**Product:** battery-driven floor transfer cart for pipe and long steel, 20 t, steered, without rails

**Who and why**
- Pipe mills and steel stockholders move bundles between halls where rails would block other traffic.
- One person walks with the cart, using a pendant or radio. The plant's own fitters service it.

**Load**
- 20 t, laid on by crane, up to 1,400 mm wide and stacked 500 mm high.
- At least 180 mm free under the load for slings. Loose pieces must not roll off sideways.
- Load surface no higher than 950 mm.

**Size**
- At most 5,700 x 2,300 mm. Outer turning radius at most 7.5 m.
- Empty mass under 5.5 t, so that the hall crane can lift it.

**Duty**
- At least 18 m/min on the level; starts and holds on a 3% slope.
- 4 hours at full load on a level floor.
- 48 V, with 8.2 kW of motors in all. Plant chargers give 80 A.

**Floor and surroundings**
- Indoor concrete with dust and splashes. All wheels keep contact over 50 mm of unevenness.
- Ground clearance at least 70 mm. Running against a 20 mm edge at full speed does no damage.
- Switchgear IP54; battery ventilation to IEC 62485-3.

**Safety and recovery**
- Emergency stop within reach on both long sides.
- A dead cart can be towed and steered. The tug has a rigid drawbar with 30 mm pins and a 24 V outlet.

**Making and cost**
- 40 carts a year, at a build cost of €45,000 each.
- The maker is a steel fabricator with a small machine shop. No machine there takes a whole frame, and there is no budget for press dies.

## Design

## What 20 t puts on each wheel

I allow 4.5 t for the cart. Loaded, it weighs 24.5 t, or 240 kN: 60 kN a wheel. Loads are never laid exactly in the middle, so I set 72 kN as the wheel limit.

On a 3% slope with 2% rolling resistance, the cart needs 240 x 0.05 = 12 kN. That is 1,800 N m at each of two driven wheels of 600 mm.

A 20 mm edge pushes the steered axle back with 120 kN x tan 21° = 46 kN.

## Layout: low deck, big wheels

| Question | Taken | Weighed | Why it loses |
|---|---|---|---|
| Load height | Wheels beside the main beams | Beams above the wheels | 600 + 200 + 10 + 210 = 1,020 mm before any clearance; the limit is 950 |
| Uneven floor | Rocking steered axle | Four rigid wheels | A wheel over a dip hangs free, and its partner takes the axle's 120 kN |
| Steering | Kingpins and a cylinder | Castors, steered by the drive | With 60 mm of trail, a castor that clears the beams sweeps out to 1,230 mm from the centre line; the width limit allows 1,150 |
| Wheel support | Own shaft in two bearings | Wheel on the reducer's 60 mm shaft | Even at 120 mm from the reducer's bearing, 72 kN over 21.2 cm³ gives 407 MPa, reversing at every turn |
| Battery | Gel lead-acid | Lithium; flooded cells | Lithium costs more and saves mass we needn't save; flooded cells need more air |

The reducer reaches 212 mm below its shaft. With 70 mm of ground clearance, the wheel must be at least 564 mm, hence 600.

## Three points on the floor

The steered axle swings on an 80 mm pin, ±2° between stop pads. Over its 1,710 mm track that takes up 60 mm. The price is 7 mm between tyre and deck at full swing: 40 mm, less 955 x sin 2°.

Two 25 mm cheeks hold the pin. Ties box them together and gussets brace them to the deck, against the 46 kN.

## Drive

Each driven wheel has a 3.5 kW motor giving 23 N m. Through 127:1 at 90% this makes 2,630 N m, within the reducer's 2,700. At 1,450 rpm the cart runs at 21 m/min. A spring-applied brake of 18 N m holds 18 x 127 = 2,290 N m at each wheel; the 3% slope pulls with 1,080.

The 42CrMo4 shaft carries the wheel 195 mm outside its outer bearing. At 72 kN its 100 mm seat sees 14 kN m, or 143 MPa. The shoulder that locates the bearing is a notch, so I set it 67 mm inboard, where bending has fallen to 109 MPa, and bridge its large fillet with a ring.

A 424 mm torque arm holds each reducer. A shorter arm would raise the force that bends the shaft's inner end.

## Turning a loaded wheel at standstill

At 72 kN and a friction of 0.6, a tyre's contact patch resists with about 2.4 kN m; rolling about the kingpin adds 0.2. The 80/50 cylinder gives 3,063 mm² x 12 MPa = 36.8 kN. Through the links this makes 3.7 kN m a wheel straight ahead and 3.3 at full lock.

The inner wheel turns 45°, the outer 36°. The turning centre lies about 4.1 m off the centre line, so the far deck corner sweeps 6.6 m.

## Carrying long steel

Three I-shaped bolsters, 210 mm high, leave room for slings. Four posts rise 610 mm above them, 1,611 mm apart inside. If a tenth of the load leans on two posts at half height, each tube sees 10 kN x 305 mm over 30.4 cm³, or 100 MPa.

The worst case for the beams is a bent load that touches only the bolster at the driven end and the middle one, with its centre 400 mm towards the steered end. The axle then gives 121 kN at 0.915 m, or 111 kN m. Two box beams of 289 cm³ each see 192 MPa, or 240 with a load factor of 1.25. That asks for S355.

## Four hours, and air for the battery

Rolling takes 240 kN x 0.02 x 0.36 m/s = 1.7 kW, about 2.4 kW from the battery. I allow 4.1 kW with steering and controls. Twenty-four 440 Ah cells hold 21.1 kWh; 80% of that lasts 4.1 hours.

The cells ask about 5.8 m³/h of air, or 163 cm² of outlet. An open 5 mm gap round the hatch gives 195.

## Pieces and processes

At 40 a year, cut plate and sawn stock need no tooling and serve the cost aim.

| Pieces | Material | Process, and what it asks |
|---|---|---|
| Deck, end plates | S235 | Laser; flat outlines |
| Skirts, cheeks and the cheeks' gussets | S355 | Laser; cheeks are bored after welding with a portable machine |
| Main beams, axle cross beam | S355 box | Sawn; square ends |
| Cross members, outriggers | S235 channel | Sawn; square ends |
| Wheel plates, yokes, steering arms | S355 | Flame-cut; drive wheels' discs, yokes and arms then milled |
| Rims | S355 | Rolled strip; the seam lies over a rib |
| Tyres | Polyurethane, 93 Shore A | Poured on the rim, tread cut true |
| Drive hubs | Ductile iron | Sand-cast, turned all over |
| Shafts, kingpins, knuckles | 42CrMo4 | Turned, milled; shafts and kingpins ground |
| Bushes | Phosphor bronze | Turned from cast tube |
| Control box | Steel DC01 | Laser, bent, seal-welded |
| Mounting plate | Aluminium 6061-T6 | Laser, tapped |

Motors, reducers, brakes, bearings, cylinder, power unit, cells and switchgear are bought.

## Cables, assembly, service

Four steel conduits run between the main beams: one for the battery cables, one for each motor with its brake and encoder, and one for the lamps, sensor and stop buttons at the driven end. The two steering hoses and the angle sensor's lead have slack for the rocker.

The frame is welded upside down on its deck, then turned over for bolsters and posts. Drive units and steering axle are built on the bench and lifted in from below. Wheels, power unit and control box follow. The battery drops through the hatch last.

Lids in the deck open onto the oil filler and the cable glands. The panel door reaches the control box's fuses and terminals.

## Against the brief

None of the three changes asked for below is in the model that follows yet; each holds up its release.

| Target | Verdict |
|---|---|
| 20 t | Main beams met for strength, at 240 MPa against S355's 355; to be tested: the skirts over the steered wheels' arches, estimated at 315 MPa, and fatigue of the beams' and wheels' welds; to be worked out: the drive shafts, their bearings and the drive wheels at 82 kN |
| 1,400 wide, 500 high; 180 for slings | Met: 1,611, 610 and 210 mm |
| Loose pieces stay on | Met for pieces long enough to reach both posts of a side, with up to 2 t leaning on them at half height; missed for shorter or heavier loose stock, which must be chocked; the stakes asked for below are to do this |
| Load surface 950 mm | Met: 860 |
| 5,700 x 2,300 mm | Met: 5,124 over the sensor hoods; 2,090 over the tyres, about 2,170 at full lock |
| Turning radius 7.5 m | Met: 6.6 |
| Under 5.5 t | Estimated 4.5; to be weighed |
| 18 m/min, 3% slope | Met: 21; 2,630 N m against 1,800 |
| 4 hours | To be tested; calculated 4.1 |
| 48 V, 8.2 kW, 80 A charging | Met: 2 x 3.5 + 1.2 kW; 80 A socket |
| One person, pendant or radio | Met on the cart: pendant socket and radio receiver; the pendant and the handset are still to be chosen |
| 50 mm unevenness | Met: 60 |
| Ground clearance 70 mm | Met: 80, under the tow lugs |
| 20 mm edge | To be tested |
| IP54; ventilation | To be tested, and the maker of the skirts' stop buttons must confirm it for their backs, which no box covers; met |
| Stops on both sides | Met: a button near each end of both skirts, all in series; with buttons at the steered end alone, the driven end would be nearly 5 m from a stop |
| Towing and steering dead | Met with the load off: 31 mm eyes, 24 V socket, hand pump; missed under a full load, which covers the hand pump's lid; the pump, its bypass cock and the steering valve with its manual override must move behind an opening in a skirt, between the steered wheel's swing and the end plate, on longer hoses; the lever's stroke, the hoses' runs and what the opening costs the skirt in strength have to be worked out |
| €45,000 | Not costed; parts and hours have to be added up before release; stock sections, plate wheels and gel cells serve it |

Weak spots, which I accept only where no change is asked for:

- Three-point support needs a centred, chocked load. At 100 mm off the centre line, a drive wheel gains 196 x 0.1 / 1.89 = 10 kN. A centre 400 mm towards the driven end adds 12. Both together make 82 kN, past my limit of 72, so the drive shafts, their bearings and the wheels have to be worked out for 82 before release. With 20 t spread over the three bolsters and about 500 mm off, a drive wheel lifts. The posts alone don't prevent that: a pipe under 600 mm in diameter comes to rest further out. All three bolsters must get movable stakes for both sides of the load, locked in place before it is laid down, that keep it within 100 mm of the centre line and hold short pieces too. Their size has to be worked out for the side push of 20 t of loose pipe, and they add mass and setting time.
- At the motors' current limit, 3,900 N m exceeds the reducer's rating, so it is allowed for seconds only; the reducer's maker has yet to agree to that. The shaft's keyway there has little fatigue margin: its life under these peaks must be calculated before release, and if it falls short, the current limit must come down or the shaft and reducer go up a size.
- The driven end's own face has no stop button; the nearest are round its corners, in the skirts.
- Brakes and motor brushes are reached only with the battery out.
- Flooded cells must never be fitted. The battery plug must become a type with a coding pin for gel batteries, so that a flooded one can't be connected; whether it fits beside the battery is still to be checked.

design.py (build123d, millimetres) builds the pieces and their assembly, and ends with product, the parts list, where each made piece names the folder of its shop programs. Its other words: bodies: what moves as one, the first standing still; joins: how the copies of a body hold; joints: a tree, each at 0 in the pose drawn; stops: copies that meet at the end of a range; loops: pins that close a linkage; couples: gears, screws, belts and cables; rolls: how it runs on the floor; cables: drawn only; order: each copy with the way it comes from, and how far; show: about six seconds of the product at work; along: threaded on before the wire is fixed; carries: the load of its use; yearly: how many are made in a year; spec: the ratings, loads, sizes and flows of such a product; drives: what moves each axis; tools: tool points with their payload; unit: two parts of one bought reducer or screw. Part 1 of 4:

FILE: design.py
"""Trackless battery transfer cart, 20 t, with bolsters and posts for long stock. End A (-x) drives, end B (+x) steers."""

import math
from typing import NamedTuple

from build123d import *


class Turned(NamedTuple):
    """A round piece from start along z. Each row is (diameter, end), or (diameter, end, diameter at the end) for a cone.
    Each blend is (diameter, z, radius), and rounds the corner of the outside that lies there."""

    start: float
    outside: list
    inside: list = []
    edge: float = 1
    blends: list = []


class Folded(NamedTuple):
    """A strip bent along its width. path is its middle line in x and z; the leg at z = thickness / 2 stays flat."""

    path: list
    width: float
    thickness: float
    radius: float


# Deck, skirts and end plates
DECK_L, DECK_W, DECK_T, DECK_Z = 5000, 2030, 10, 650
UNDER = DECK_Z - DECK_T
OVERHANG, SKIRT_T = 10, 8
END_X, SKIRT_Y = DECK_L / 2 - OVERHANG, DECK_W / 2 - OVERHANG
INNER_X, INNER_Y = END_X - SKIRT_T, SKIRT_Y - SKIRT_T
SKIRT_Z, BELLY_Z = 145, 130
AXLE_X, AXLE_Z = 1700, 300
ARCH_R, ARCH_Z, TOE_R, BELLY_R = 405, 228, 100, 550
WINDOW_X, WINDOW_Z, WINDOW = 1055, 500, (220, 120, 30)
VENT_Y, VENT_Z, VENT_PITCH, VENTS, VENT, VENT_LEAN = 354, 394, 200, 3, (325, 20), 17
FIT_UP = 0.3  # play of a piece in the hole that it is welded into; the fitter dresses the cut edge until it enters
HATCH, HATCH_GAP = (1410, 600), 5  # the open gap all round, 195 cm2, vents the battery
HATCH_EYES = [(-400, 0), (400, 0)]  # plugged M12 holes for eyebolts
HATCH_RIB = (554, 15, 60)  # one in line with each plate of the battery's cradle
LID, LID_GAP, LID_SCREW, LIDS = (160, 320), 2, 146, [(1995, 140), (2395, -190), (2395, 190)]  # over the oil filler and the glands
LEDGE = (120, 50, 10)  # half under the deck and half under a lid
SIDE_STOP = (2395, 550)  # a stop button near each end of each skirt
LAMP_Y, LAMP_Z, LAMP_SCREW, LAMP_HOLE = 850, 450, 48, 12  # end B has the same beacons and sensor
SENSOR_Z, SENSOR_HOLE = 545, 18.5
HOOD_W, HOOD_H, HOOD_D, HOOD_T, HOOD_R = 80, 62, 72, 2, 2
HOOD_EAR, HOOD_EAR_H, HOOD_SCREW = 24, 52, (55, -5)

# Bolsters and posts
BOLSTERS, BOLSTER_L, BOLSTER_H = (-2250, 785, 2250), 1950, 210
FLANGE_W, FLANGE_T, WEB_T = 100, 12, 10
BOLSTER_Z = DECK_Z + BOLSTER_H
POST_X, POST_Y, POST_D, POST_WALL, POST_TOP = 2147, 850, 89, 6, 1470
POST_CAP_D, POST_CAP_T = 85, 6
POST_L = POST_TOP - POST_CAP_T - DECK_Z
COLLAR_L, COLLAR_W, GUSSET_T = 118, 200, 10
GUSSET_FOOT, SIDE_GUSSET_TOP, FRONT_GUSSET_TOP = 145, 92, 60

# Frame under the deck
BEAM, BEAM_W, BEAM_WALL, BEAM_R, BEAM_Y = 200, 120, 10, 20, 460  # the main beams are 200 x 120, the axle cross beam 200 square
BEAM_Z, BAY, BEAM_OUT = UNDER - BEAM, BEAM_Y - BEAM_W / 2, BEAM_Y + BEAM_W / 2
BREATHER_D, BREATHER_AT = 6, 60
STUB_L, STUB_CAP, STUB_CAP_T = 305, 186, 8
CHANNEL_H, CHANNEL_W, CHANNEL_T = 160, 65, 8
CROSS_X, OUTRIGGER_X = (-2280, -1400, -820, 755, 1290, 2080), (-2280, -620, 70, 755, 2220)
LUG_T, LUG_EYE, LUG_EYE_D, LUG_NOSE, LUG_FOOT, LUG_KNEE = 15, 972, 30, 1012, 330, (850, 490)
TOW_EYE, TOW_EYE_D, TOW_NOSE, TOW_LUG = (2330, 115), 31, 35, (240, 20)  # two lugs at each end take a rigid drawbar, which passes under the end plate
LANE_Z, LANE_HOLE, CONDUIT_D, CONDUIT_WALL, CONDUIT_X, BUSH_BORE = 585, 50, 48.3, 3.2, 2180, 38
BATTERY_LANE, MOTOR_LANES, SIGNAL_LANE = (-200, LANE_Z), [(-345, LANE_Z), (345, LANE_Z)], (345, 520)  # y and z of each conduit; the long ones pass beside the battery
LANES = (BATTERY_LANE, *MOTOR_LANES, SIGNAL_LANE)
LANE_HOLES = [(y, z + (LANE_HOLE - CONDUIT_D) / 2) for y, z in LANES]  # a conduit lies at the bottom of its holes
BATTERY_CONDUIT, MOTOR_CONDUIT, SIGNAL_CONDUIT = 1430, 3015, 4475
HANGER, HANGER_PITCH = (70, 130, 25), 80
HANGER_Z = BEAM_Z - HANGER[2]
LAMP_RUN_Z, OVER_BOX_Z, STOP_RUN_DROP, CLIP_H, INNER_CLIP, OUTER_CLIP = 420, 600, 30, 12, 180, 660
CLIPS = [(end, s * y, z) for s in (-1, 1) for end, y, z in (
    (-1, INNER_CLIP, LAMP_RUN_Z), (-1, OUTER_CLIP, LAMP_RUN_Z), (1, INNER_CLIP, OVER_BOX_Z), (1, OUTER_CLIP, LAMP_RUN_Z),
    (1, INNER_CLIP, OVER_BOX_Z - STOP_RUN_DROP), (1, OUTER_CLIP, LAMP_RUN_Z - STOP_RUN_DROP),
    (-1, INNER_CLIP, LAMP_RUN_Z - STOP_RUN_DROP), (-1, OUTER_CLIP, LAMP_RUN_Z - STOP_RUN_DROP))]
PLUG_Y, PLUG_Z, PLUG_BRACKET = -70, 550, (90, 130, 8)  # the connector hangs in the hatch's opening
PLUG, PLUG_LAP, PLUG_SCREW = (108, 70, 33), 32, 17.5  # battery connector SB 350

# Wheels
TYRE_D, TYRE_W, TYRE_EDGE, RIM_D, RIM_T = 600, 200, 6, 530, 15
TYRE_COMPOUND = "cast polyurethane, 93 Shore A"  # a load of 72 kN presses the tread with 4 MPa
RIM_BORE = RIM_D - 2 * RIM_T
DISC_T, WHEEL_WEB_T = 30, 30  # the plates of the driven and the steered wheel
DISC_D = RIM_BORE - FIT_UP
DRIVE_TYRE_Y, STEER_TYRE_Y = 945, 855
DISC_Y, PILOT_D, STUD_PCD, STUDS, STUD_PHASE = 970, 170, 254, 6, 5
WEB_Y, RIBS, RIB_T, RIB_H, RIB_TOE, RIB_PHASE = 805, 8, 12, 115, 8, 22.5
RIB_LAND, RIB_R = 25, 60  # a rib's slope runs out into its toe in one blend, deep in the wheel
DISC_RIB_FROM, DISC_RIB_H, DISC_RIB_R = 152, 100, 45  # ribs behind the disc
HUB_D, HUB_NECK_D, HUB_END_Y = 190, 180, 945  # the steered wheel's hub
CAP_PCD, CAP_SCREWS, CAP_T = 156, 12, 10
CAP_BORE, CAP_SPIGOT, O_RING, GROOVE = 114, 12, (108, 3), (109.2, 4, 3.5)  # groove: floor, width, and from the cap's face; it squeezes the ring by 20%
CAP_BOSS_D, CAP_BOSS_TOP = 110, 18
BEARING_CAP = Turned(-CAP_SPIGOT, [(CAP_BORE - 0.1, 0), (186, CAP_T), (CAP_BOSS_D, CAP_BOSS_TOP)], edge=2, blends=[(CAP_BOSS_D, CAP_BOSS_TOP, 6)])
PRESS, RUN = 0.08, 0.15  # a bush's oversize, which closes its bore by 0.07, and how much wider than its pin it is turned
WEDGE = {12: (19.5, 13, 2.5), 16: (25.4, 17, 3.4), 20: (30.7, 21.4, 3.4), 24: (39, 25.3, 3.4)}  # wedge-locking washers, DIN 25201

# Drive units, with z along each shaft from the cart's middle
BEARING_Y, BEARING_W, BEARING_BORE, SPACER_D, SPACER_L = (375, 750), 46, 100, 115, 67  # spherical roller bearing 22220
BLOCK_H, BLOCK_L, BLOCK_FOOT, BLOCK_BOLTS = 112, 380, 40, 320  # plummer block SNL 220
PAD, PAD_SEAT = (420, 120, 35), BEAM_Z - AXLE_Z - BLOCK_H
TIE = (BEAM - 2 * BEAM_R, BEARING_Y[1] - BEARING_Y[0] - PAD[1], 12)  # carries the pull in a stub's lower wall past the main beam's round corner
REDUCER_Y, REDUCER_W, HOLLOW_L, HOLLOW_BORE, REDUCER_PCD, RATIO = 165, 220, 240, 60, 180, 127
WHEEL_BORE, SLIP, WASHER_D, WASHER_T = 90, 0.02, 105, 12
HUB_FROM, HUB_FLOOR, HUB_FLANGE_D, HUB_FLANGE_T, HUB_NOSE_D, HUB_NOSE, HUB_MOUTH = 840, 985, 292, 25, 140, 40, 110
HOLLOW_FROM, HOLLOW_TO = REDUCER_Y - HOLLOW_L / 2, REDUCER_Y + HOLLOW_L / 2
HUB_SHRINK = 0.09  # H7/s6: shrunk on at 200 C, the hub holds 8 kN m or more without its key
REDUCER_SEAT, BEARING_SEAT, WHEEL_SEAT = HOLLOW_BORE - SLIP, BEARING_BORE + 0.02, WHEEL_BORE + HUB_SHRINK
COLLAR_D, COLLAR_R, RING_FLANGE_T = 128, 6, 8
COLLAR_FROM, COLLAR_TO = BEARING_Y[0] + BEARING_W / 2 + SPACER_L, BEARING_Y[1] - BEARING_W / 2 - SPACER_L
REDUCER_STEP, WHEEL_STEP = HOLLOW_TO + 27, HUB_FROM - 6
# The shaft bends as it turns, so every shoulder has a ground fillet. A ring bridges each fillet of the collar, since the bearings' own edges are only R2.
DRIVE_SHAFT = Turned(HOLLOW_FROM + 2, [(REDUCER_SEAT, REDUCER_STEP), (BEARING_SEAT, COLLAR_FROM), (COLLAR_D, COLLAR_TO), (BEARING_SEAT, WHEEL_STEP), (WHEEL_SEAT, HUB_FLOOR - 2)], edge=0.8,
                     blends=[(REDUCER_SEAT, REDUCER_STEP, 16), (BEARING_SEAT, COLLAR_FROM, COLLAR_R), (BEARING_SEAT, COLLAR_TO, COLLAR_R), (WHEEL_SEAT, WHEEL_STEP, 4)])
SPACER_BORE, RING_CHAMFER = BEARING_BORE + 0.1, COLLAR_R + 0.5
SHOULDER_RING = Turned(0, [(SPACER_D, SPACER_L - RING_FLANGE_T), (COLLAR_D, SPACER_L)], [(SPACER_BORE, SPACER_L - RING_CHAMFER), (SPACER_BORE, SPACER_L, SPACER_BORE + 2 * RING_CHAMFER)])
WHEEL_SPACER = Turned(0, [(SPACER_D, SPACER_L)], [(SPACER_BORE, SPACER_L)])
REDUCER_SPACER = Turned(0, [(SPACER_D, SPACER_L)], [(HOLLOW_BORE + 0.5, 8), (SPACER_BORE, SPACER_L)])
DRIVE_HUB = Turned(HUB_FROM - DISC_Y, [(PILOT_D, -HUB_FLANGE_T), (HUB_FLANGE_D, 0), (PILOT_D - 0.2, DISC_T + 2), (HUB_NOSE_D, HUB_NOSE)],
                   [(WHEEL_BORE, HUB_FLOOR - DISC_Y), (HUB_MOUTH, HUB_NOSE)], blends=[(HUB_NOSE_D, HUB_NOSE, 5)])  # from the face that takes the disc
CROWN_D, CROWN_TOP = 94, 20
HUB_CAP = Turned(-12, [(HUB_MOUTH + PRESS, 0), (116, 3), (102, CROWN_TOP, CROWN_D)], [(98, 0), (92, 14, 86)], blends=[(CROWN_D, CROWN_TOP, 10)])
END_HOLE, END_THREAD = 48, 38
# Parallel keys DIN 6885 A: width, height, length, depth in the shaft, middle along the shaft
REDUCER_KEY, WHEEL_KEY, MOTOR_KEY = (18, 11, 200, 7, REDUCER_Y), (25, 14, 125, 9, 910), (8, 7, 45, 4, -32)
MOTOR_X, MOTOR_DROP, MOTOR_L, MOTOR_FLANGE_T = -430, 26, 360, 16
MOTOR_FLANGE, MOTOR_SPIGOT, MOTOR_PCD, MOTOR_SHAFT = 250, 180, 215, 28  # IEC flange B5, frame 112
BRAKE_L, BRAKE_PCD, ENCODER_PCD = 55, 132, 68
MOTOR_BOX, MOTOR_BOX_TOP = 170, 150
ARM_T, ARM_EYE, ARM_BUSH_D, ARM_BUSH_L, TORQUE_LUG_T = 15, (420, 60), 50, 75, 20  # the torque arm is long, since its force bends the shaft under the reducer
ARM_Y = REDUCER_Y - REDUCER_W / 2 - ARM_T / 2
TORQUE_LUG_Y = ARM_Y + (ARM_BUSH_L + TORQUE_LUG_T) / 2  # the outer lugs are welded 0.5 wider, and the bolt draws them in

# Steering axle
ROCK, ROCKER_D, CHEEK_T, CHEEK_GAP, CHEEK_NOSE = 2, 80, 25, 160, 75
# Ties box the cheeks together over the axle, and gussets run down to the bushes' flanges: they take the 46 kN of both wheels at a sill.
BRACE_Y, BRACE_T, BRACE_L, BRACE_TOE, BRACE_SNIPE, CHEEK_TIE_H = 80, 20, 100, (10, 40), 15, 215
BOSS_D, BOSS_L, BOSS_BORE, THRUST_T = 130, 148, 92, 5.5
ROCKER_BOSS = Turned(-BOSS_L / 2, [(BOSS_D, BOSS_L / 2)], [(BOSS_BORE, BOSS_L / 2)])
ROCKER_SEAT = ROCKER_D - SLIP  # H7/g6 in the cheeks
ROCKER_BUSH = Turned(-50, [(BOSS_BORE + PRESS, 0), (120, THRUST_T)], [(ROCKER_SEAT + RUN, THRUST_T)])
CHEEK_OUT = CHEEK_GAP / 2 + CHEEK_T
ROCKER_PIN = Turned(-CHEEK_OUT - 2, [(ROCKER_SEAT, CHEEK_OUT + 24)], edge=2)
KEEPER, KEEPER_EDGE, KEEPER_PITCH, GREASE_DEPTH = (120, 44, 10), 30, 80, 110
KEEPER_Z = KEEPER_EDGE + KEEPER[1] / 2
KEEPER_SLOT = KEEPER[2] + 1.5  # takes the plate as rolled and painted
STOP_PAD = (160, 106, 12)
AXLE_W, AXLE_WEB_T, AXLE_WEB_END, AXLE_TOP, AXLE_BOTTOM, AXLE_BELLY = 100, 20, 600, 110, -115, -150
AXLE_FLANGE_T, AXLE_FLANGE_Z = 20, (-95, 90)
KINGPIN_Y, KINGPIN_D, KINGPIN_BUSH_D, BUSH_FLANGE = 700, 50, 58, (78, 4)
KNUCKLE_W, KNUCKLE_H, KNUCKLE_L, KNUCKLE_BAR, THRUST_H = 110, 120, 100, 170, 22  # sealed roller thrust bearing 50 x 78 x 22
JAW_T, JAW_LAND, YOKE_BACK, YOKE_THROAT, THROAT_R, THROAT_RELIEF = 55, 45, 165, 80, 12, 3
JAW_LOW, JAW_HIGH = -KNUCKLE_H / 2 - 0.5 - BUSH_FLANGE[1], KNUCKLE_H / 2 + THRUST_H + BUSH_FLANGE[1]
YOKE_LOW, YOKE_HIGH = JAW_LOW - JAW_T, JAW_HIGH + JAW_T
KINGPIN_SEAT = KINGPIN_D + 0.04  # H7/r6: chilled, and pressed into the knuckle
KINGPIN = Turned(YOKE_LOW + 1, [(KINGPIN_SEAT, YOKE_HIGH - 1)], edge=1.5)
KINGPIN_FLAT, KINGPIN_FLAT_L, ROOT_R, PICKUP_D, PICKUP_SCREW = 22, 20, 0.5, 10, 39
TANG, TANG_PLAY = (24, 8, 7), 0.2  # the angle sensor is turned by a slot in the kingpin's end
PICKUP_LEAD, PICKUP_CLIP = (130, 600), 35  # the sensor's lead is clipped to the yoke and under the main beam, and bends freely round this corner between them
KINGPIN_BUSH = Turned(-BUSH_FLANGE[1], [(BUSH_FLANGE[0], 0), (KINGPIN_BUSH_D + PRESS, JAW_T - 1)], [(KINGPIN_SEAT + RUN, JAW_T - 1)], edge=0.8)
# Taper roller bearings 32018 X and 32212: bore, outside, width over all, of the cone, of the cup
INNER_TAPER, OUTER_TAPER = (90, 140, 32, 32, 24), (60, 110, 29.75, 28, 24)
INNER_AT, OUTER_AT, SEAL_LAND, SEAL_W, NUT_D, NUT_PITCH, HUB_WASHER_T = 70, 200, 110, 12, 50, 1.5, 6
SPINDLE_END, SPINDLE_R, RELIEF_D, RELIEF_W, GRIP = 224, 8, 47.5, 4, 0.05
INNER_SEAT, OUTER_SEAT = INNER_TAPER[0] - SLIP, OUTER_TAPER[0] - SLIP
# The spindle's root has one large fillet: 82 kN on the wheel raise 205 MPa in it, and a side force of 25 kN 170 more.
KNUCKLE = Turned(-KNUCKLE_L / 2, [(KNUCKLE_BAR - 2, KNUCKLE_L / 2), (INNER_SEAT, 106), (INNER_SEAT, OUTER_AT - 34, OUTER_SEAT), (OUTER_SEAT, OUTER_AT - 2), (NUT_D, SPINDLE_END)],
                 blends=[(INNER_SEAT, KNUCKLE_L / 2, SPINDLE_R)])
# A ring, shrunk on, bridges that fillet. The inner cone stands against it, and the seal runs on it.
SEAL_RING_L, SEAL_RING_BORE, SEAL_RING_CHAMFER, SEAL_RING_FLANGE = INNER_AT - KNUCKLE_L / 2, INNER_SEAT - GRIP, SPINDLE_R + 0.5, (120, 5)
SEAL_RING = Turned(0, [SEAL_RING_FLANGE, (SEAL_LAND, SEAL_RING_L)], [(SEAL_RING_BORE + 2 * SEAL_RING_CHAMFER, SEAL_RING_CHAMFER, SEAL_RING_BORE), (SEAL_RING_BORE, SEAL_RING_L)])
SPINDLE_KEYWAY, WASHER_TANG = (7, 21.5, OUTER_AT - 4), (6.6, 22)  # width, and from the axis; where the keyway starts
# Lock nut KM 10 and tab washer MB 10, ISO 2982: 4 slots and 17 tabs set the bearings' end play in steps of 0.022
NUT_OUTSIDE, NUT_H, NUT_SLOT = 70, 11, (2.5, 6)
TAB_RING, TAB_TIPS, TAB_T, TAB_W, TABS, TAB_TANG = 61, 74, 1.25, 5.5, 17, (6, 22.5)
HUB_BACK, WEB_AT, HUB_END = 55, WEB_Y - KINGPIN_Y, HUB_END_Y - KINGPIN_Y
CUP_SHOULDERS, CAGE_ROOM = (128, 100), 22  # the bearings' abutment bores; each leaves a ledge of its cup for a drift
CUP_SEATS = [(INNER_TAPER[1] - GRIP, INNER_AT + INNER_TAPER[2], -1), (OUTER_TAPER[1] - GRIP, OUTER_AT - OUTER_TAPER[2], 1)]  # bore, floor, and the way it opens
RUN_OUT = 0.5  # depth of the groove at each floor, in which the honing stones end
STEER_HUB = Turned(HUB_BACK, [(HUB_NECK_D, WEB_AT + WHEEL_WEB_T), (HUB_D, HUB_END)],
                   [CUP_SEATS[0][:2], (CUP_SHOULDERS[0], CUP_SEATS[0][1] + CAGE_ROOM), (CUP_SHOULDERS[1], CUP_SEATS[1][1]), (CUP_SEATS[1][0], OUTER_AT), (CAP_BORE, HUB_END)])
STEER_ARM, STEER_ARM_T, STEER_ARM_ROOT, EYE_R = (210, 20), 15, (48, -38), 28
# Each arm is one forked piece on two dowels and four M16 screws of 12.9, whose 480 kN keep its foot shut when a blocked wheel takes the cylinder's 42 kN.
STEER_FOOT, STEER_FOOT_R, FORK_FLOOR, FOOT_ROWS, FOOT_PITCH, FOOT_THREAD, FOOT_HOLE = 25, 3, 135, (-20, 30), 88, 23, 27
FOOT_SCREWS, FOOT_DOWELS = [(u, s * FOOT_PITCH / 2) for u in FOOT_ROWS for s in (-1, 1)], [(u, 0) for u in FOOT_ROWS]
DOWEL_D, DOWEL_L, DOWEL_HOLE = 12, 30, 17
LINK_L, LINK_T, FORK_GAP, PIN_D, LINK_BUSH_D = 130, 25, 27, 25, 32
FORK_H = FORK_GAP + 2 * STEER_ARM_T
PIN_SEAT = PIN_D - SLIP  # H7/g6 in the forks
LINK_BUSH = Turned(0, [(LINK_BUSH_D + 0.06, LINK_T)], [(PIN_SEAT + RUN, LINK_T)], edge=0.5)
PIN_PLAY = 0.3  # the nut draws the washer against the pin's shoulder, and leaves the fork unsqueezed
PIN_SHANK, PIN_THREAD, PIN_RELIEF_D, PIN_WASHER = FORK_H + PIN_PLAY, 16, 13, (40, 17, 6)
LINK_PIN = Turned(-8, [(36, 0), (PIN_SEAT, PIN_SHANK), (PIN_THREAD, PIN_SHANK + 31)])
PIN_NIPPLE, PIN_NIPPLE_THREAD, PIN_GREASE_D, PIN_GREASE_DEPTH = 6, 10, 3, 40
CYLINDER_X, CYLINDER_BORE, ROD_D, STROKE, PISTON_W, PORT_Y = 160, 80, 50, 135, 50, 175
HEAD_Y, HEAD, HEAD_BOLT, SHEAR_BLOCK = 355, (100, 60, 150), 52, (100, 30, 55)
SEAT_T = CYLINDER_X - HEAD[0] / 2 - AXLE_W / 2 - AXLE_WEB_T
LINK_SLANT = math.degrees(math.asin((STEER_ARM[0] - CYLINDER_X) / LINK_L))
ROD_EYE_Y = KINGPIN_Y + STEER_ARM[1] - LINK_L * math.cos(math.radians(LINK_SLANT))
INNER_LOCK, OUTER_LOCK = 45, 36
PUMP_X, SHELF_Z, SHELF_T, SHELF_SIDE, PUMP_BOLT, HANGER_SPAN = 2060, 200, 6, 315, 41, 1070
SHELF_RISE = HANGER_Z - SHELF_Z - SHELF_T / 2
SHELF = Folded([(-HANGER_SPAN / 2, SHELF_RISE), (-SHELF_SIDE, SHELF_RISE), (-SHELF_SIDE, SHELF_T / 2), (SHELF_SIDE, SHELF_T / 2), (SHELF_SIDE, SHELF_RISE), (HANGER_SPAN / 2, SHELF_RISE)],
               160, SHELF_T, 9)

# Battery
CELL, CELL_GAP, CELL_ROWS, CELL_COLUMNS, POLE_H = (158, 175, 375), 1, 3, 8, 8
CELL_PITCH = (CELL[0] + CELL_GAP, CELL[1] + CELL_GAP)
POLE_X = CELL_PITCH[0] / 4
EYE_D, EYE_H, EYE_SINK, EYE_FLOOR, LEAD_D = 30, 18, 24, 4, 17  # the insulated eye of a connector, and a lead of 70 mm2
PACKING = (520, 360, 5)  # sheets between cells and tray, picked from 2 to 6 thick to suit the cells as delivered
BATTERY_X, TRAY_Z, TRAY_T, TRAY_H, TRAY_R = -20, 140, 4, 380, 5
TRAY_L, TRAY_W = (count * pitch - CELL_GAP + 2 * PACKING[2] for count, pitch in zip((CELL_COLUMNS, CELL_ROWS), CELL_PITCH))  # inside
TRAY_SIDE = (TRAY_W + TRAY_T) / 2
TRAY = Folded([(-TRAY_SIDE, TRAY_H), (-TRAY_SIDE, TRAY_T / 2), (TRAY_SIDE, TRAY_T / 2), (TRAY_SIDE, TRAY_H)], TRAY_L, TRAY_T, TRAY_R)
EAR_Y, EAR_R, EAR_RISE, EAR_HOLE = 215, 35, 25, 30  # the 700 kg battery is craned out by four ears
CRADLE_T, CRADLE_PITCH, CRADLE_SILL, CRADLE_LEG, CRADLE_STOP = 12, 438, 40, 45, 120
CRADLE_X = [BATTERY_X + (k - 1.5) * CRADLE_PITCH for k in range(4)]  # the tray stands in the two middle plates, between the two end plates
CRADLE_GUIDE, CRADLE_MOUTH = TRAY_W / 2 + TRAY_T + 3, HATCH_RIB[0] / 2 + 3
FUSE_L, FUSE_TOP = 80, 12  # fuse on the plus pole: from the pole to its terminal, and up to the lug
POLE_Z = TRAY_Z + TRAY_T + CELL[2] + POLE_H

# Control box at end B, seal-welded and gasketed to IP54
BOX_W, BOX_H, BOX_D, BOX_T, BOX_Z = 700, 336, 300, 2, 320
BOX_SIDE = BOX_W / 2 - BOX_T / 2
BOX = Folded([(-BOX_SIDE, BOX_D), (-BOX_SIDE, BOX_T / 2), (BOX_SIDE, BOX_T / 2), (BOX_SIDE, BOX_D)], BOX_H, BOX_T, 2)
BOX_X, BOX_TOP = END_X - BOX_D, BOX_Z + BOX_H / 2 + BOX_T
BOX_FRAME, BOX_MOUTH, FACE = (810, 380, 6), (688, 330), (750, 380)  # the frame is the flange that the face seals on
GASKET_T, GASKET_STOP, STOP_HOLE = 5, (8, 5.3, 3.5), 7.6  # closed-cell EPDM foam; a sleeve at each screw ends its squeeze at 30%
BOX_BOLTS = [(u, t * 181) for u in (-365, -219, -73, 73, 219, 365) for t in (-1, 1)] + [(s * 365, t * 60) for s in (-1, 1) for t in (-1, 1)]
CASE_BOLTS = [(s * 390, v) for s in (-1, 1) for v in (-130, 0, 130)]
DRAIN_D, DRAIN_AT, DRAIN_THREAD, PLATE_SEAL = 12, BOX_D - 40, 10, (14, 8.7, 1)
PLATE, PLATE_BOLTS = (670, 316, 10), [(s * 322, t * 145) for s in (-1, 1) for t in (-1, 1)]
PLATE_X, FACE_X, FACE_T = BOX_X + BOX_T + PLATE[2], END_X + BOX_FRAME[2] + GASKET_STOP[2], 4
GLAND_X, GLAND_D = PLATE_X + 148, 50
MOTOR_GLANDS, BATTERY_GLAND, PUMP_GLAND, STEER_GLAND, SIGNAL_GLAND = (-290, 200), BATTERY_LANE[0], -110, 110, 290
GLANDS = (BATTERY_GLAND, *MOTOR_GLANDS, PUMP_GLAND, STEER_GLAND, SIGNAL_GLAND)
OPENING, DOOR, DOOR_Z, DOOR_T = (660, 220), (700, 262), -38, 3  # every fuse and terminal is reached through the door
DOOR_SCREW_L = 12
DOOR_SCREWS = [(u, t * 120) for u in (-340, -204, -68, 68, 204, 340) for t in (-1, 1)] + [(s * 340, 0) for s in (-1, 1)]
BUTTON_D, DIAL_D, CONTROLS_Z = 22, 52, 130  # panel holes 22.5 to IEC 60947-5-1, and 2 inch gauge holes
BUTTONS = {name: (y, CONTROLS_Z) for name, y in (
    ("Key switch", 0), ("Selector", 55), ("Reset button", 110), ("Stop button", 170), ("Pendant socket", 225), ("Towing socket", 270), ("Aerial", 315))}
COUPLING_D, COUPLING = 26, (4, 18)  # the pendant socket's thread, and where it starts and ends
DIALS = {name: (y, CONTROLS_Z) for name, y in (("Charge socket", -290), ("Battery meter", -185), ("Isolator", -80))}
# Units on the mounting plate: where each stands, and its screws from there
CONTROLLERS, CONTROLLER_SCREWS = [(-130, 30), (130, 30)], [(s * 48, t * 90) for s in (-1, 1) for t in (-1, 1)]
MAIN_CONTACTOR, PUMP_CONTACTOR, CONTACTOR_SCREWS = (0, 85), (-260, 25), [(0, -48), (0, 48)]
BRAKE_CONTACTOR, BRAKE_CONTACTOR_SCREWS = (130, -112), [(-35, 0), (35, 0)]
PUMP_FUSE, CHARGE_FUSE, FUSE_SCREWS = (-160, -112), (-110, -112), [(0, -33), (0, 33)]
RECEIVER, RECEIVER_SCREWS = (-260, -85), [(-62, 0), (62, 0)]
RAILS, RAIL_L, RAIL_SCREWS = [(0, -70), (255, -90)], 136, [(-55, 0), (55, 0)]  # top-hat rail 35 x 7.5, EN 60715
BOARD_AT, BOARD, BOARD_SCREWS, STANDOFF = (255, 52), (110, 170, 1.6), [(s * 50, t * 80) for s in (-1, 1) for t in (-1, 0, 1)], 10
FOOT_T = 4
PLATE_TAPS = [(u + a, v + b) for spots, screws in ((CONTROLLERS, CONTROLLER_SCREWS), ([MAIN_CONTACTOR, PUMP_CONTACTOR], CONTACTOR_SCREWS),
                                                   ([BRAKE_CONTACTOR], BRAKE_CONTACTOR_SCREWS), ([PUMP_FUSE, CHARGE_FUSE], FUSE_SCREWS), ([RECEIVER], RECEIVER_SCREWS),
                                                   (RAILS, RAIL_SCREWS)) for u, v in spots for a, b in screws]
BOARD_TAPS = [(BOARD_AT[0] + a, BOARD_AT[1] + b) for a, b in BOARD_SCREWS]
BOARD_OUTPUTS = {name: (42, 60 - 24 * k) for k, name in enumerate(("brakes", "contactor", "pump", "left", "right", "beacons"))}
BOARD_SUPPLY, BOARD_SAFE, BOARD_INPUTS, HEADER_H = (-46, 58), (-46, 30), (-46, -30), 10

SIDES = (-1, 1)
BASE = (Align.CENTER, Align.CENTER, Align.MIN)
TOP = (Align.CENTER, Align.CENTER, Align.MAX)
CLEAR = {3: 3.4, 4: 4.5, 5: 5.5, 6: 6.6, 8: 9, 10: 11, 12: 13.5, 16: 17.5, 20: 22, 24: 26}
PITCH = {3: 0.5, 4: 0.7, 5: 0.8, 6: 1, 8: 1.25, 10: 1.5, 12: 1.75, 16: 2, 20: 2.5, 24: 3}


def circle_of(pcd, count, phase=0):
    return [(pcd / 2 * math.cos(a), pcd / 2 * math.sin(a)) for a in (math.radians(phase + 360 * k / count) for k in range(count))]


def contour(start, rows, edge, inside=False, blends=()):
    """The (radius, z) corners of a row of diameters, with each edge that stands out chamfered, unless it is to be blended."""
    points, z = [], start
    for d, end, *last in rows:
        points += [(d / 2, z), ((last or [d])[0] / 2, end)]
        z = end
    points = [p for p, q in zip(points, [None, *points]) if p != q]
    beyond = 1e3 if inside else -1e3
    chain, corners = [Vector(beyond, start), *map(Vector, points), Vector(beyond, z)], []
    for a, b, c in zip(chain, chain[1:], chain[2:]):
        u, v = (b - a).normalized(), (c - b).normalized()
        if edge and u.cross(v).Z * (-1 if inside else 1) > 0.75 and all(b != Vector(d / 2, height) for d, height, _ in blends):
            size = min(edge, (b - a).length / 2.5, (c - b).length / 2.5)
            corners += [b - u * size, b + v * size]
        else:
            corners.append(b)
    return [(p.X, p.Y) for p in corners]


def half_section(piece):
    outside = contour(piece.start, piece.outside, piece.edge, blends=piece.blends)
    inside = contour(piece.start, piece.inside, piece.edge, True) if piece.inside else [(0, piece.start)]
    end = outside[-1][1]
    if inside[-1][1] < end:  # a solid piece, or a blind bore
        if piece.inside:
            inside = contour(piece.start, [*piece.inside, (0, end)], piece.edge, True)[:-3]
            inside[-1] = (0, inside[-1][1])
        inside.append((0, end))
    with BuildSketch(Plane.XZ, mode=Mode.PRIVATE) as section:
        Polygon(*outside, *reversed(inside), align=None)
        for d, z, radius in piece.blends:
            fillet(section.vertices().sort_by_distance((d / 2, z))[0], radius)
    return section.sketch


def strip_section(piece):
    with BuildSketch(Plane.XZ, mode=Mode.PRIVATE) as section:
        with BuildLine():
            FilletPolyline(*piece.path, radius=piece.radius + piece.thickness / 2)
        trace(line_width=piece.thickness)
    return section.sketch


def blind_hole(d, depth):
    """A drilled hole from z = 0 downward, with the point of a 140 degree drill."""
    with BuildPart(mode=Mode.PRIVATE) as tool:
        with BuildSketch(Plane.XZ):
            Polygon((0, 0), (0, -depth - d / 2 * math.tan(math.radians(20))), (d / 2, -depth), (d / 2, 0), align=None)
        revolve(axis=Axis.Z)
    return tool.part


def tapped_hole(d, thread, depth):
    """A blind tapped hole from z = 0 downward: the thread, and the tap drill's hole below it."""
    with BuildPart(mode=Mode.PRIVATE) as tool:
        add(blind_hole(round(d - PITCH[d] + 0.01, 1), depth))
        Cylinder(d / 2, thread, align=TOP)
    return tool.part


def revolved(piece):
    with BuildPart() as part:
        revolve(half_section(piece), Axis.Z)
    return part.part


def flat_bar(length, width, thickness):
    with BuildPart() as part:
        Box(length, width, thickness, align=BASE)
    return part.part


def disc(d, bore, thickness):
    with BuildPart() as part:
        Cylinder(d / 2, thickness, align=BASE)
        if bore:
            Hole(bore / 2)
    return part.part


# ---------------------------------------------------------------- Deck and body

def make_deck():
    with BuildPart() as part:
        with BuildSketch():
            RectangleRounded(DECK_L, DECK_W, 4)
            RectangleRounded(*HATCH, 10, mode=Mode.SUBTRACT)
            with Locations(*LIDS):
                RectangleRounded(*LID, 10, mode=Mode.SUBTRACT)
        extrude(amount=DECK_T)
    return part.part


def make_hatch():
    with BuildPart() as part:
        with BuildSketch():
            RectangleRounded(HATCH[0] - 2 * HATCH_GAP, HATCH[1] - 2 * HATCH_GAP, 10 - HATCH_GAP)
        extrude(amount=DECK_T)
        with Locations(*HATCH_EYES):
            Hole(12 / 2)
    return part.part


def make_hatch_rib():
    return flat_bar(*HATCH_RIB)


LID_SCREWS, LID_SINK = [(0, s * LID_SCREW) for s in SIDES], 18.2  # takes an ISO 10642 M8 head


def make_service_lid():
    with BuildPart() as part:
        with BuildSketch():
            RectangleRounded(LID[0] - 2 * LID_GAP, LID[1] - 2 * LID_GAP, 10 - LID_GAP)
        extrude(amount=DECK_T)
        with Locations(Plane.XY.offset(DECK_T)), Locations(*LID_SCREWS):
            CounterSinkHole(CLEAR[8] / 2, LID_SINK / 2, counter_sink_angle=90)
    return part.part


LEDGE_TAPS = [(0, LID_SCREW - LID[1] / 2)]


def make_lid_ledge():
    with BuildPart() as part:
        Box(*LEDGE, align=BASE)
        with Locations(*LEDGE_TAPS):
            Hole(8 / 2)
    return part.part


def make_skirt():
    def blend(radius, floor, way):
        """Where a blend leaves the lower edge and where it meets the arch."""
        rise = floor + radius - ARCH_Z
        run = way * math.sqrt((ARCH_R + radius) ** 2 - rise ** 2)
        share = ARCH_R / (ARCH_R + radius)
        return (AXLE_X + run, floor), (AXLE_X + run * share, ARCH_Z + rise * share)

    belly, inner = blend(BELLY_R, BELLY_Z, -1)
    toe, outer = blend(TOE_R, SKIRT_Z, 1)
    with BuildPart() as part:
        with BuildSketch():
            with BuildLine():
                Line((0, BELLY_Z), belly)
                RadiusArc(belly, inner, -BELLY_R)
                ThreePointArc(inner, (AXLE_X, ARCH_Z + ARCH_R), outer)
                RadiusArc(outer, toe, -TOE_R)
                Polyline(toe, (END_X, SKIRT_Z), (END_X, UNDER), (0, UNDER))
                mirror(about=Plane.YZ)
            make_face()
            with Locations(*[(s * WINDOW_X, WINDOW_Z) for s in SIDES]):
                RectangleRounded(*WINDOW, mode=Mode.SUBTRACT)
            with Locations(*[(s * SIDE_STOP[0], SIDE_STOP[1]) for s in SIDES]):
                Circle((BUTTON_D + 0.5) / 2, mode=Mode.SUBTRACT)
        extrude(amount=SKIRT_T)
    return part.part


END_TAPS = {4: [(s * LAMP_Y, LAMP_Z + t * LAMP_SCREW) for s in SIDES for t in SIDES], 5: [(s * HOOD_SCREW[0], SENSOR_Z + HOOD_SCREW[1]) for s in SIDES]}
BOX_TAPS = [(u, BOX_Z + v) for u, v in CASE_BOLTS]


def end_outline():
    """What both end plates have: holes for two beacons and the sensor, and for their screws."""
    with BuildSketch(mode=Mode.PRIVATE) as outline:
        with Locations((0, (SKIRT_Z + UNDER) / 2)):
            Rectangle(2 * INNER_Y, UNDER - SKIRT_Z)
        with Locations(*[(s * LAMP_Y, LAMP_Z) for s in SIDES]):
            Circle(LAMP_HOLE / 2, mode=Mode.SUBTRACT)
        with Locations((0, SENSOR_Z)):
            Circle(SENSOR_HOLE / 2, mode=Mode.SUBTRACT)
        for d, spots in END_TAPS.items():
            with Locations(*spots):
                Circle(d / 2, mode=Mode.SUBTRACT)
    return outline.sketch


def make_end_plate_a():
    with BuildPart() as part:
        with BuildSketch():
            add(end_outline())
            for s in SIDES:
                with Locations(*[(s * (VENT_Y + k * VENT_PITCH), VENT_Z) for k in range(VENTS)]):
                    SlotOverall(*VENT, rotation=90 - s * VENT_LEAN, mode=Mode.SUBTRACT)
        extrude(amount=SKIRT_T)
    return part.part


def make_end_plate_b():
    with BuildPart() as part:  # notched for the control box
        with BuildSketch():
            add(end_outline())
            with Locations((0, BOX_TOP + 2)):
                RectangleRounded(BOX_W + 8, 2 * BOX_H, 4, align=(Align.CENTER, Align.MAX), mode=Mode.SUBTRACT)
            with Locations(*BOX_TAPS):
                Circle(8 / 2, mode=Mode.SUBTRACT)
        extrude(amount=SKIRT_T)
    return part.part


def make_sensor_hood():
    heel = HOOD_R + HOOD_T
    with BuildPart() as part:
        with BuildSketch(Plane.XY.offset(heel)):
            for inset, mode in ((0, Mode.ADD), (HOOD_T, Mode.SUBTRACT)):
                with Locations((0, -HOOD_H / 2)):
                    RectangleRounded(HOOD_W - 2 * inset, 2 * (HOOD_H - inset), heel - inset, mode=mode)
            split(bisect_by=Plane.XZ.offset(HOOD_H / 2), keep=Keep.BOTTOM)
        extrude(amount=HOOD_D - heel)
        for s in SIDES:
            with BuildSketch(Plane.XZ.offset(HOOD_H / 2)):
                with Locations((s * (HOOD_W / 2 + HOOD_R), heel)):
                    Circle(heel)
                    Circle(HOOD_R, mode=Mode.SUBTRACT)
                with Locations((s * HOOD_W / 2, heel / 2)):
                    Rectangle(2 * HOOD_R, heel, mode=Mode.INTERSECT)
                with Locations((s * (HOOD_W + HOOD_R + HOOD_EAR) / 2, HOOD_T / 2)):
                    Rectangle(HOOD_EAR - HOOD_R, HOOD_T)
            extrude(amount=-HOOD_EAR_H)
        with Locations(*[(s * HOOD_SCREW[0], HOOD_SCREW[1]) for s in SIDES]):
            Hole(CLEAR[5] / 2)
    return part.part


# ---------------------------------------------------------------- Bolsters and posts

def make_bolster_flange():
    return flat_bar(BOLSTER_L, FLANGE_W, FLANGE_T)


def make_bolster_web():
    return flat_bar(BOLSTER_L, WEB_T, BOLSTER_H - 2 * FLANGE_T)


def make_post():
    with BuildPart() as part:
        Cylinder(POST_D / 2, POST_L, align=BASE)
        Hole(POST_D / 2 - POST_WALL)
        with Locations(Plane.YZ.offset(POST_D / 2)), Locations((0, BREATHER_AT)):
            Hole(BREATHER_D / 2, 2 * POST_WALL)  # weld vent, facing the bolster
    return part.part


def make_post_cap():
    return disc(POST_CAP_D, 0, POST_CAP_T)


def make_post_collar():
    with BuildPart() as part:
        with BuildSketch():
            with Locations((BOLSTERS[-1] - FLANGE_W / 2 - POST_X, 0)):
                Rectangle(COLLAR_L, COLLAR_W, align=(Align.MAX, Align.CENTER))
            Circle((POST_D + FIT_UP) / 2, mode=Mode.SUBTRACT)
        extrude(amount=FLANGE_T)
    return part.part


def gusset(top):
    height = BOLSTER_H - FLANGE_T
    with BuildPart() as part:
        with BuildSketch():
            Polygon((POST_D / 2, 0), (GUSSET_FOOT, 0), (top, height), (POST_D / 2, height), align=None)
        extrude(amount=GUSSET_T / 2, both=True)
    return part.part


def make_side_gusset():
    return gusset(SIDE_GUSSET_TOP)


def make_front_gusset():
    return gusset(FRONT_GUSSET_TOP)


# ---------------------------------------------------------------- Frame

def box_section(length, width=BEAM):
    """Hollow section along x, with a weld vent in its underside."""
    with BuildPart(mode=Mode.PRIVATE) as part:
        with BuildSketch(Plane.YZ):
            RectangleRounded(width, BEAM, BEAM_R)
            RectangleRounded(width - 2 * BEAM_WALL, BEAM - 2 * BEAM_WALL, BEAM_R - BEAM_WALL, mode=Mode.SUBTRACT)
        extrude(amount=length / 2, both=True)
        with Locations((0, 0, -BEAM / 2)):
            Hole(BREATHER_D / 2, 2 * BEAM_WALL)
    return part.part


def lane_holes(z):
    """The holes for the conduits in a piece whose origin lies at height z."""
    return [(y, height - z) for y, height in LANE_HOLES]


def make_main_beam():
    with BuildPart() as part:
        add(box_section(2 * INNER_X, BEAM_W))
    return part.part


def make_axle_cross_beam():
    with BuildPart() as part:
        add(box_section(2 * BAY))
        with Locations(Plane.XZ), Locations(*lane_holes(UNDER - BEAM / 2)[-1:]):
            Hole(LANE_HOLE / 2)
    return part.part


def make_axle_stub():
    with BuildPart() as part:
        add(box_section(STUB_L))
    return part.part


def make_stub_cap():
    with BuildPart() as part:
        with BuildSketch():
            RectangleRounded(STUB_CAP, STUB_CAP, BEAM_WALL)
        extrude(amount=STUB_CAP_T)
    return part.part


def channel(length):
    """Channel along x: its back at z = 0, its flanges toward +z."""
    with BuildPart(mode=Mode.PRIVATE) as part:
        with BuildSketch(Plane.YZ):
            Rectangle(CHANNEL_H, CHANNEL_W, align=(Align.CENTER, Align.MIN))
            with Locations((0, CHANNEL_T)):
                Rectangle(CHANNEL_H - 2 * CHANNEL_T, CHANNEL_W, align=(Align.CENTER, Align.MIN), mode=Mode.SUBTRACT)
        extrude(amount=length / 2, both=True)
    return part.part


def make_cross_member():
    with BuildPart() as part:
        add(channel(2 * BAY))
        with Locations(*lane_holes(UNDER - CHANNEL_H / 2)):
            Hole(LANE_HOLE / 2)
    return part.part


def make_outrigger():
    with BuildPart() as part:
        add(channel(INNER_Y - BEAM_OUT))
    return part.part


def make_lifting_plate():  # its nose and eye stand in the skirt's window
    nose = WINDOW[1] / 2 - 0.5
    with BuildPart() as part:
        with BuildSketch():
            Polygon((BEAM_OUT, UNDER), (BEAM_OUT, LUG_KNEE[1]), LUG_KNEE, (INNER_Y - 20, LUG_FOOT), (INNER_Y, LUG_FOOT), (INNER_Y, WINDOW_Z - nose), (LUG_NOSE, WINDOW_Z - nose),
                    (LUG_NOSE, WINDOW_Z + nose), (INNER_Y, WINDOW_Z + nose), (INNER_Y, UNDER), align=None)
            with Locations((LUG_EYE, WINDOW_Z)):
                Circle(LUG_EYE_D / 2, mode=Mode.SUBTRACT)
        extrude(amount=LUG_T / 2, both=True)
    return part.part


KEEPER_BOLTS = [(s * KEEPER_PITCH / 2, KEEPER_Z + 3) for s in SIDES]


def make_rocker_cheek():
    top, low = UNDER - AXLE_Z, BEAM_Z - AXLE_Z + BEAM_R
    with BuildPart() as part:
        with BuildSketch() as outline:
            with BuildLine():
                nose = CenterArc((0, 0), CHEEK_NOSE, 210, 120)
                knee = CHEEK_NOSE * 2 / math.sqrt(3) + low * math.tan(math.radians(30))
                Polyline(nose @ 1, (knee, low), (BAY, low), (BAY, top), (-BAY, top), (-BAY, low), (-knee, low), nose @ 0)
            make_face()
            fillet([v for v in outline.vertices() if abs(abs(v.X) - knee) < 0.1], 60)
            Circle(ROCKER_D / 2, mode=Mode.SUBTRACT)
            with Locations(*KEEPER_BOLTS):
                Circle(12 / 2, mode=Mode.SUBTRACT)
            with Locations(*lane_holes(AXLE_Z)):
                Circle(LANE_HOLE / 2, mode=Mode.SUBTRACT)
        extrude(amount=CHEEK_T)
    return part.part


def make_rocker_gusset():
    top = UNDER - AXLE_Z
    with BuildPart() as part:  # its upper corner is sniped to clear the cheek's weld
        with BuildSketch():
            Polygon((0, BRACE_TOE[1]), BRACE_TOE, (BRACE_L, top - BRACE_T), (BRACE_L, top), (BRACE_SNIPE, top), (0, top - BRACE_SNIPE), align=None)
        extrude(amount=BRACE_T / 2, both=True)
    return part.part


def make_cheek_tie():
    with BuildPart() as part:
        with BuildSketch() as outline:
            Rectangle(CHEEK_GAP, CHEEK_TIE_H, align=(Align.CENTER, Align.MAX))
            chamfer(outline.vertices().group_by(Axis.Y)[-1], BRACE_SNIPE)
        extrude(amount=BRACE_T / 2, both=True)
    return part.part


def make_tow_lug():
    half, rise = TOW_LUG[0] / 2, BEAM_Z - TOW_EYE[1]
    with BuildPart() as part:
        with BuildSketch():
            with BuildLine():
                nose = CenterArc((0, 0), TOW_NOSE, 195, 150)
                Polyline(nose @ 1, (half, rise), (-half, rise), nose @ 0)
            make_face()
            Circle(TOW_EYE_D / 2, mode=Mode.SUBTRACT)
        extrude(amount=TOW_LUG[1] / 2, both=True)
    return part.part

def cradle(sill):
    """A U between the main beams. Its mouth leads the battery in, and its two horns carry the hatch."""
    foot, knee = sill - CRADLE_SILL, BEAM_Z + BEAM_R
    with BuildPart() as part:
        with BuildSketch() as outline:
            half = [(CRADLE_GUIDE + CRADLE_LEG, foot), (BAY, knee), (BAY, UNDER), (CRADLE_MOUTH, UNDER), (CRADLE_MOUTH, knee), (CRADLE_GUIDE, knee - CRADLE_SILL), (CRADLE_GUIDE, sill)]
            Polygon(*half, *[(-y, z) for y, z in reversed(half)], align=None)
            fillet(outline.vertices().filter_by_position(Axis.Y, foot, sill), TRAY_R + TRAY_T)
            with Locations(*LANE_HOLES[1:]):
                Circle(LANE_HOLE / 2, mode=Mode.SUBTRACT)
        extrude(amount=CRADLE_T / 2, both=True)
    return part.part


def make_cradle_plate():
    return cradle(TRAY_Z)


def make_cradle_end():
    return cradle(TRAY_Z + CRADLE_STOP)


def make_stop_pad():
    return flat_bar(*STOP_PAD)


def make_hanger_pad():
    with BuildPart() as part:
        Box(*HANGER, align=BASE)
        with GridLocations(0, HANGER_PITCH, 1, 2):
            Hole(16 / 2)
    return part.part


def make_bearing_pad():
    with BuildPart() as part:  # the lips at its ends are the shear blocks
        Box(*PAD, align=BASE)
        with Locations((0, 0, PAD_SEAT)):
            Box(BLOCK_L + 1, PAD[1], PAD[2], align=BASE, mode=Mode.SUBTRACT)
        with GridLocations(BLOCK_BOLTS, 0, 2, 1):
            Hole(24 / 2)
    return part.part


def make_tie_plate():
    return flat_bar(*TIE)


def make_torque_lug():
    x, z = ARM_EYE
    with BuildPart() as part:
        with BuildSketch() as outline:
            Polygon((BEAM / 2, UNDER - AXLE_Z), (BEAM / 2, BEAM_Z - AXLE_Z + BEAM_R), (x - 30, z - 45), (x + 45, z - 45), (x + 45, UNDER - AXLE_Z), align=None)
            fillet(outline.vertices().group_by(Axis.Y)[0], 30)
            with Locations(ARM_EYE):
                Circle(CLEAR[20] / 2, mode=Mode.SUBTRACT)
        extrude(amount=TORQUE_LUG_T / 2, both=True)
    return part.part


def conduit(length):
    return disc(CONDUIT_D, CONDUIT_D - 2 * CONDUIT_WALL, length)


def make_battery_conduit():
    return conduit(BATTERY_CONDUIT)


def make_motor_conduit():
    return conduit(MOTOR_CONDUIT)


def make_signal_conduit():
    return conduit(SIGNAL_CONDUIT)


PLUG_TAPS = [(0, t * PLUG_SCREW) for t in SIDES]


def make_plug_bracket():
    with BuildPart() as part:
        with BuildSketch():
            with Locations((0, UNDER - PLUG_Z)):
                Rectangle(*PLUG_BRACKET[:2], align=(Align.CENTER, Align.MAX))
            with Locations(*PLUG_TAPS):
                Circle(6 / 2, mode=Mode.SUBTRACT)
        extrude(amount=PLUG_BRACKET[2])
    return part.part


# ---------------------------------------------------------------- Wheels

def make_tyre():
    with BuildPart() as part:
        Cylinder(TYRE_D / 2, TYRE_W)
        fillet(part.edges().filter_by(GeomType.CIRCLE), TYRE_EDGE)
        Hole(RIM_D / 2)
    return part.part


def make_rim():
    with BuildPart() as part:
        Cylinder(RIM_D / 2, TYRE_W)
        Hole(RIM_BORE / 2)
    return part.part


def make_wheel_disc():
    with BuildPart() as part:
        Cylinder(DISC_D / 2, DISC_T, align=BASE)
        Hole(PILOT_D / 2)
        with PolarLocations(STUD_PCD / 2, STUDS):
            Hole(CLEAR[20] / 2)
    return part.part


def make_wheel_web():
    return disc(DISC_D, HUB_NECK_D + FIT_UP, WHEEL_WEB_T)


def rib(heel, height, radius):
    knee = (heel + RIB_LAND, RIB_TOE)
    with BuildPart() as part:
        with BuildSketch() as outline:
            Polygon((heel, 0), (DISC_D / 2, 0), (DISC_D / 2, height), (DISC_D / 2 - RIB_TOE, height), knee, (heel, RIB_TOE), align=None)
            fillet(outline.vertices().sort_by_distance(knee)[0], radius)
        extrude(amount=RIB_T / 2, both=True)
    return part.part


def make_wheel_rib():
    return rib(HUB_D / 2, RIB_H, RIB_R)


def make_disc_rib():
    return rib(DISC_RIB_FROM, DISC_RIB_H, DISC_RIB_R)


def keyway_top(bore, key):
    """From the axis to the floor of a hub's keyway."""
    return bore / 2 - key[3] + key[1] + 0.4


def make_drive_hub():
    with BuildPart() as part:
        revolve(half_section(DRIVE_HUB), Axis.Z)
        with Locations((0, 0, HUB_NOSE)):
            Box(keyway_top(WHEEL_BORE, WHEEL_KEY), WHEEL_KEY[0], HUB_NOSE - DRIVE_HUB.start, align=(Align.MIN, Align.CENTER, Align.MAX), mode=Mode.SUBTRACT)
        with PolarLocations(STUD_PCD / 2, STUDS):
            Hole(20 / 2)
    return part.part


def make_hub_cap():
    return revolved(HUB_CAP)


CAP_THREAD, CAP_HOLE = 20, 26


def make_steer_hub():
    with BuildPart() as part:
        revolve(half_section(STEER_HUB), Axis.Z)
        for bore, floor, way in CUP_SEATS:
            with Locations((0, 0, floor + way * RELIEF_W / 2)):
                Cylinder(bore / 2 + RUN_OUT, RELIEF_W, mode=Mode.SUBTRACT)
        with Locations((0, 0, HUB_END)), PolarLocations(CAP_PCD / 2, CAP_SCREWS):
            add(tapped_hole(10, CAP_THREAD, CAP_HOLE), mode=Mode.SUBTRACT)
    return part.part


def make_bearing_cap():
    floor, width, shoulder = GROOVE
    with BuildPart() as part:
        revolve(half_section(BEARING_CAP), Axis.Z)
        with Locations((0, 0, -shoulder - width)):
            add(disc(CAP_BORE, floor, width), mode=Mode.SUBTRACT)
        with PolarLocations(CAP_PCD / 2, CAP_SCREWS):
            Hole(CLEAR[10] / 2)
    return part.part


def make_cap_ring():
    with BuildPart() as part:
        Torus(sum(O_RING) / 2, O_RING[1] / 2)
    return part.part


# ---------------------------------------------------------------- Drive units

def key_seat(bore, key):
    """The plane of a key seat's floor on the +x side of a shaft along z."""
    return Plane((bore / 2 - key[3], 0, key[4]), x_dir=(0, 0, 1), z_dir=(1, 0, 0))


def parallel_key(key):
    with BuildPart() as part:
        with BuildSketch():
            SlotOverall(key[2], key[0])
        extrude(amount=key[1])
    return part.part


def make_drive_shaft():
    with BuildPart() as part:
        revolve(half_section(DRIVE_SHAFT), Axis.Z)
        for bore, key in ((HOLLOW_BORE, REDUCER_KEY), (WHEEL_BORE, WHEEL_KEY)):
            with BuildSketch(key_seat(bore, key)):
                SlotOverall(key[2], key[0])
            extrude(amount=key[1], mode=Mode.SUBTRACT)
        with Locations(Pos(0, 0, DRIVE_SHAFT.outside[-1][1]), Pos(0, 0, DRIVE_SHAFT.start) * Rot(180, 0, 0)):
            add(tapped_hole(20, END_THREAD, END_HOLE), mode=Mode.SUBTRACT)
    return part.part


def make_shoulder_ring():
    return revolved(SHOULDER_RING)


def make_wheel_spacer():
    return revolved(WHEEL_SPACER)


def make_reducer_spacer():
    return revolved(REDUCER_SPACER)


def make_end_washer():
    return disc(WASHER_D, CLEAR[20], WASHER_T)


REDUCER_BOLTS = circle_of(REDUCER_PCD, 4, 45)


def make_torque_arm():
    hub_r, eye_r, reach = 115, 48, math.hypot(*ARM_EYE)
    lean = math.degrees(math.acos((hub_r - eye_r) / reach))
    aim = math.degrees(math.atan2(ARM_EYE[1], ARM_EYE[0]))
    with BuildPart() as part:
        with BuildSketch():
            with BuildLine():
                hub = CenterArc((0, 0), hub_r, aim + lean, 360 - 2 * lean)
                eye = CenterArc(ARM_EYE, eye_r, aim - lean, 2 * lean)
                Line(hub @ 1, eye @ 0)
                Line(eye @ 1, hub @ 0)
            make_face()
            Circle(WASHER_D / 2 + 8, mode=Mode.SUBTRACT)
            with Locations(*REDUCER_BOLTS):
                Circle(CLEAR[16] / 2, mode=Mode.SUBTRACT)
            with Locations(ARM_EYE):
                Circle(ARM_BUSH_D / 2, mode=Mode.SUBTRACT)
        extrude(amount=ARM_T / 2, both=True)
    return part.part


def make_torque_bush():
    return revolved(Turned(-ARM_BUSH_L / 2, [(40, -20), (ARM_BUSH_D + PRESS, 20), (40, ARM_BUSH_L / 2)], [(20.5, ARM_BUSH_L / 2)]))
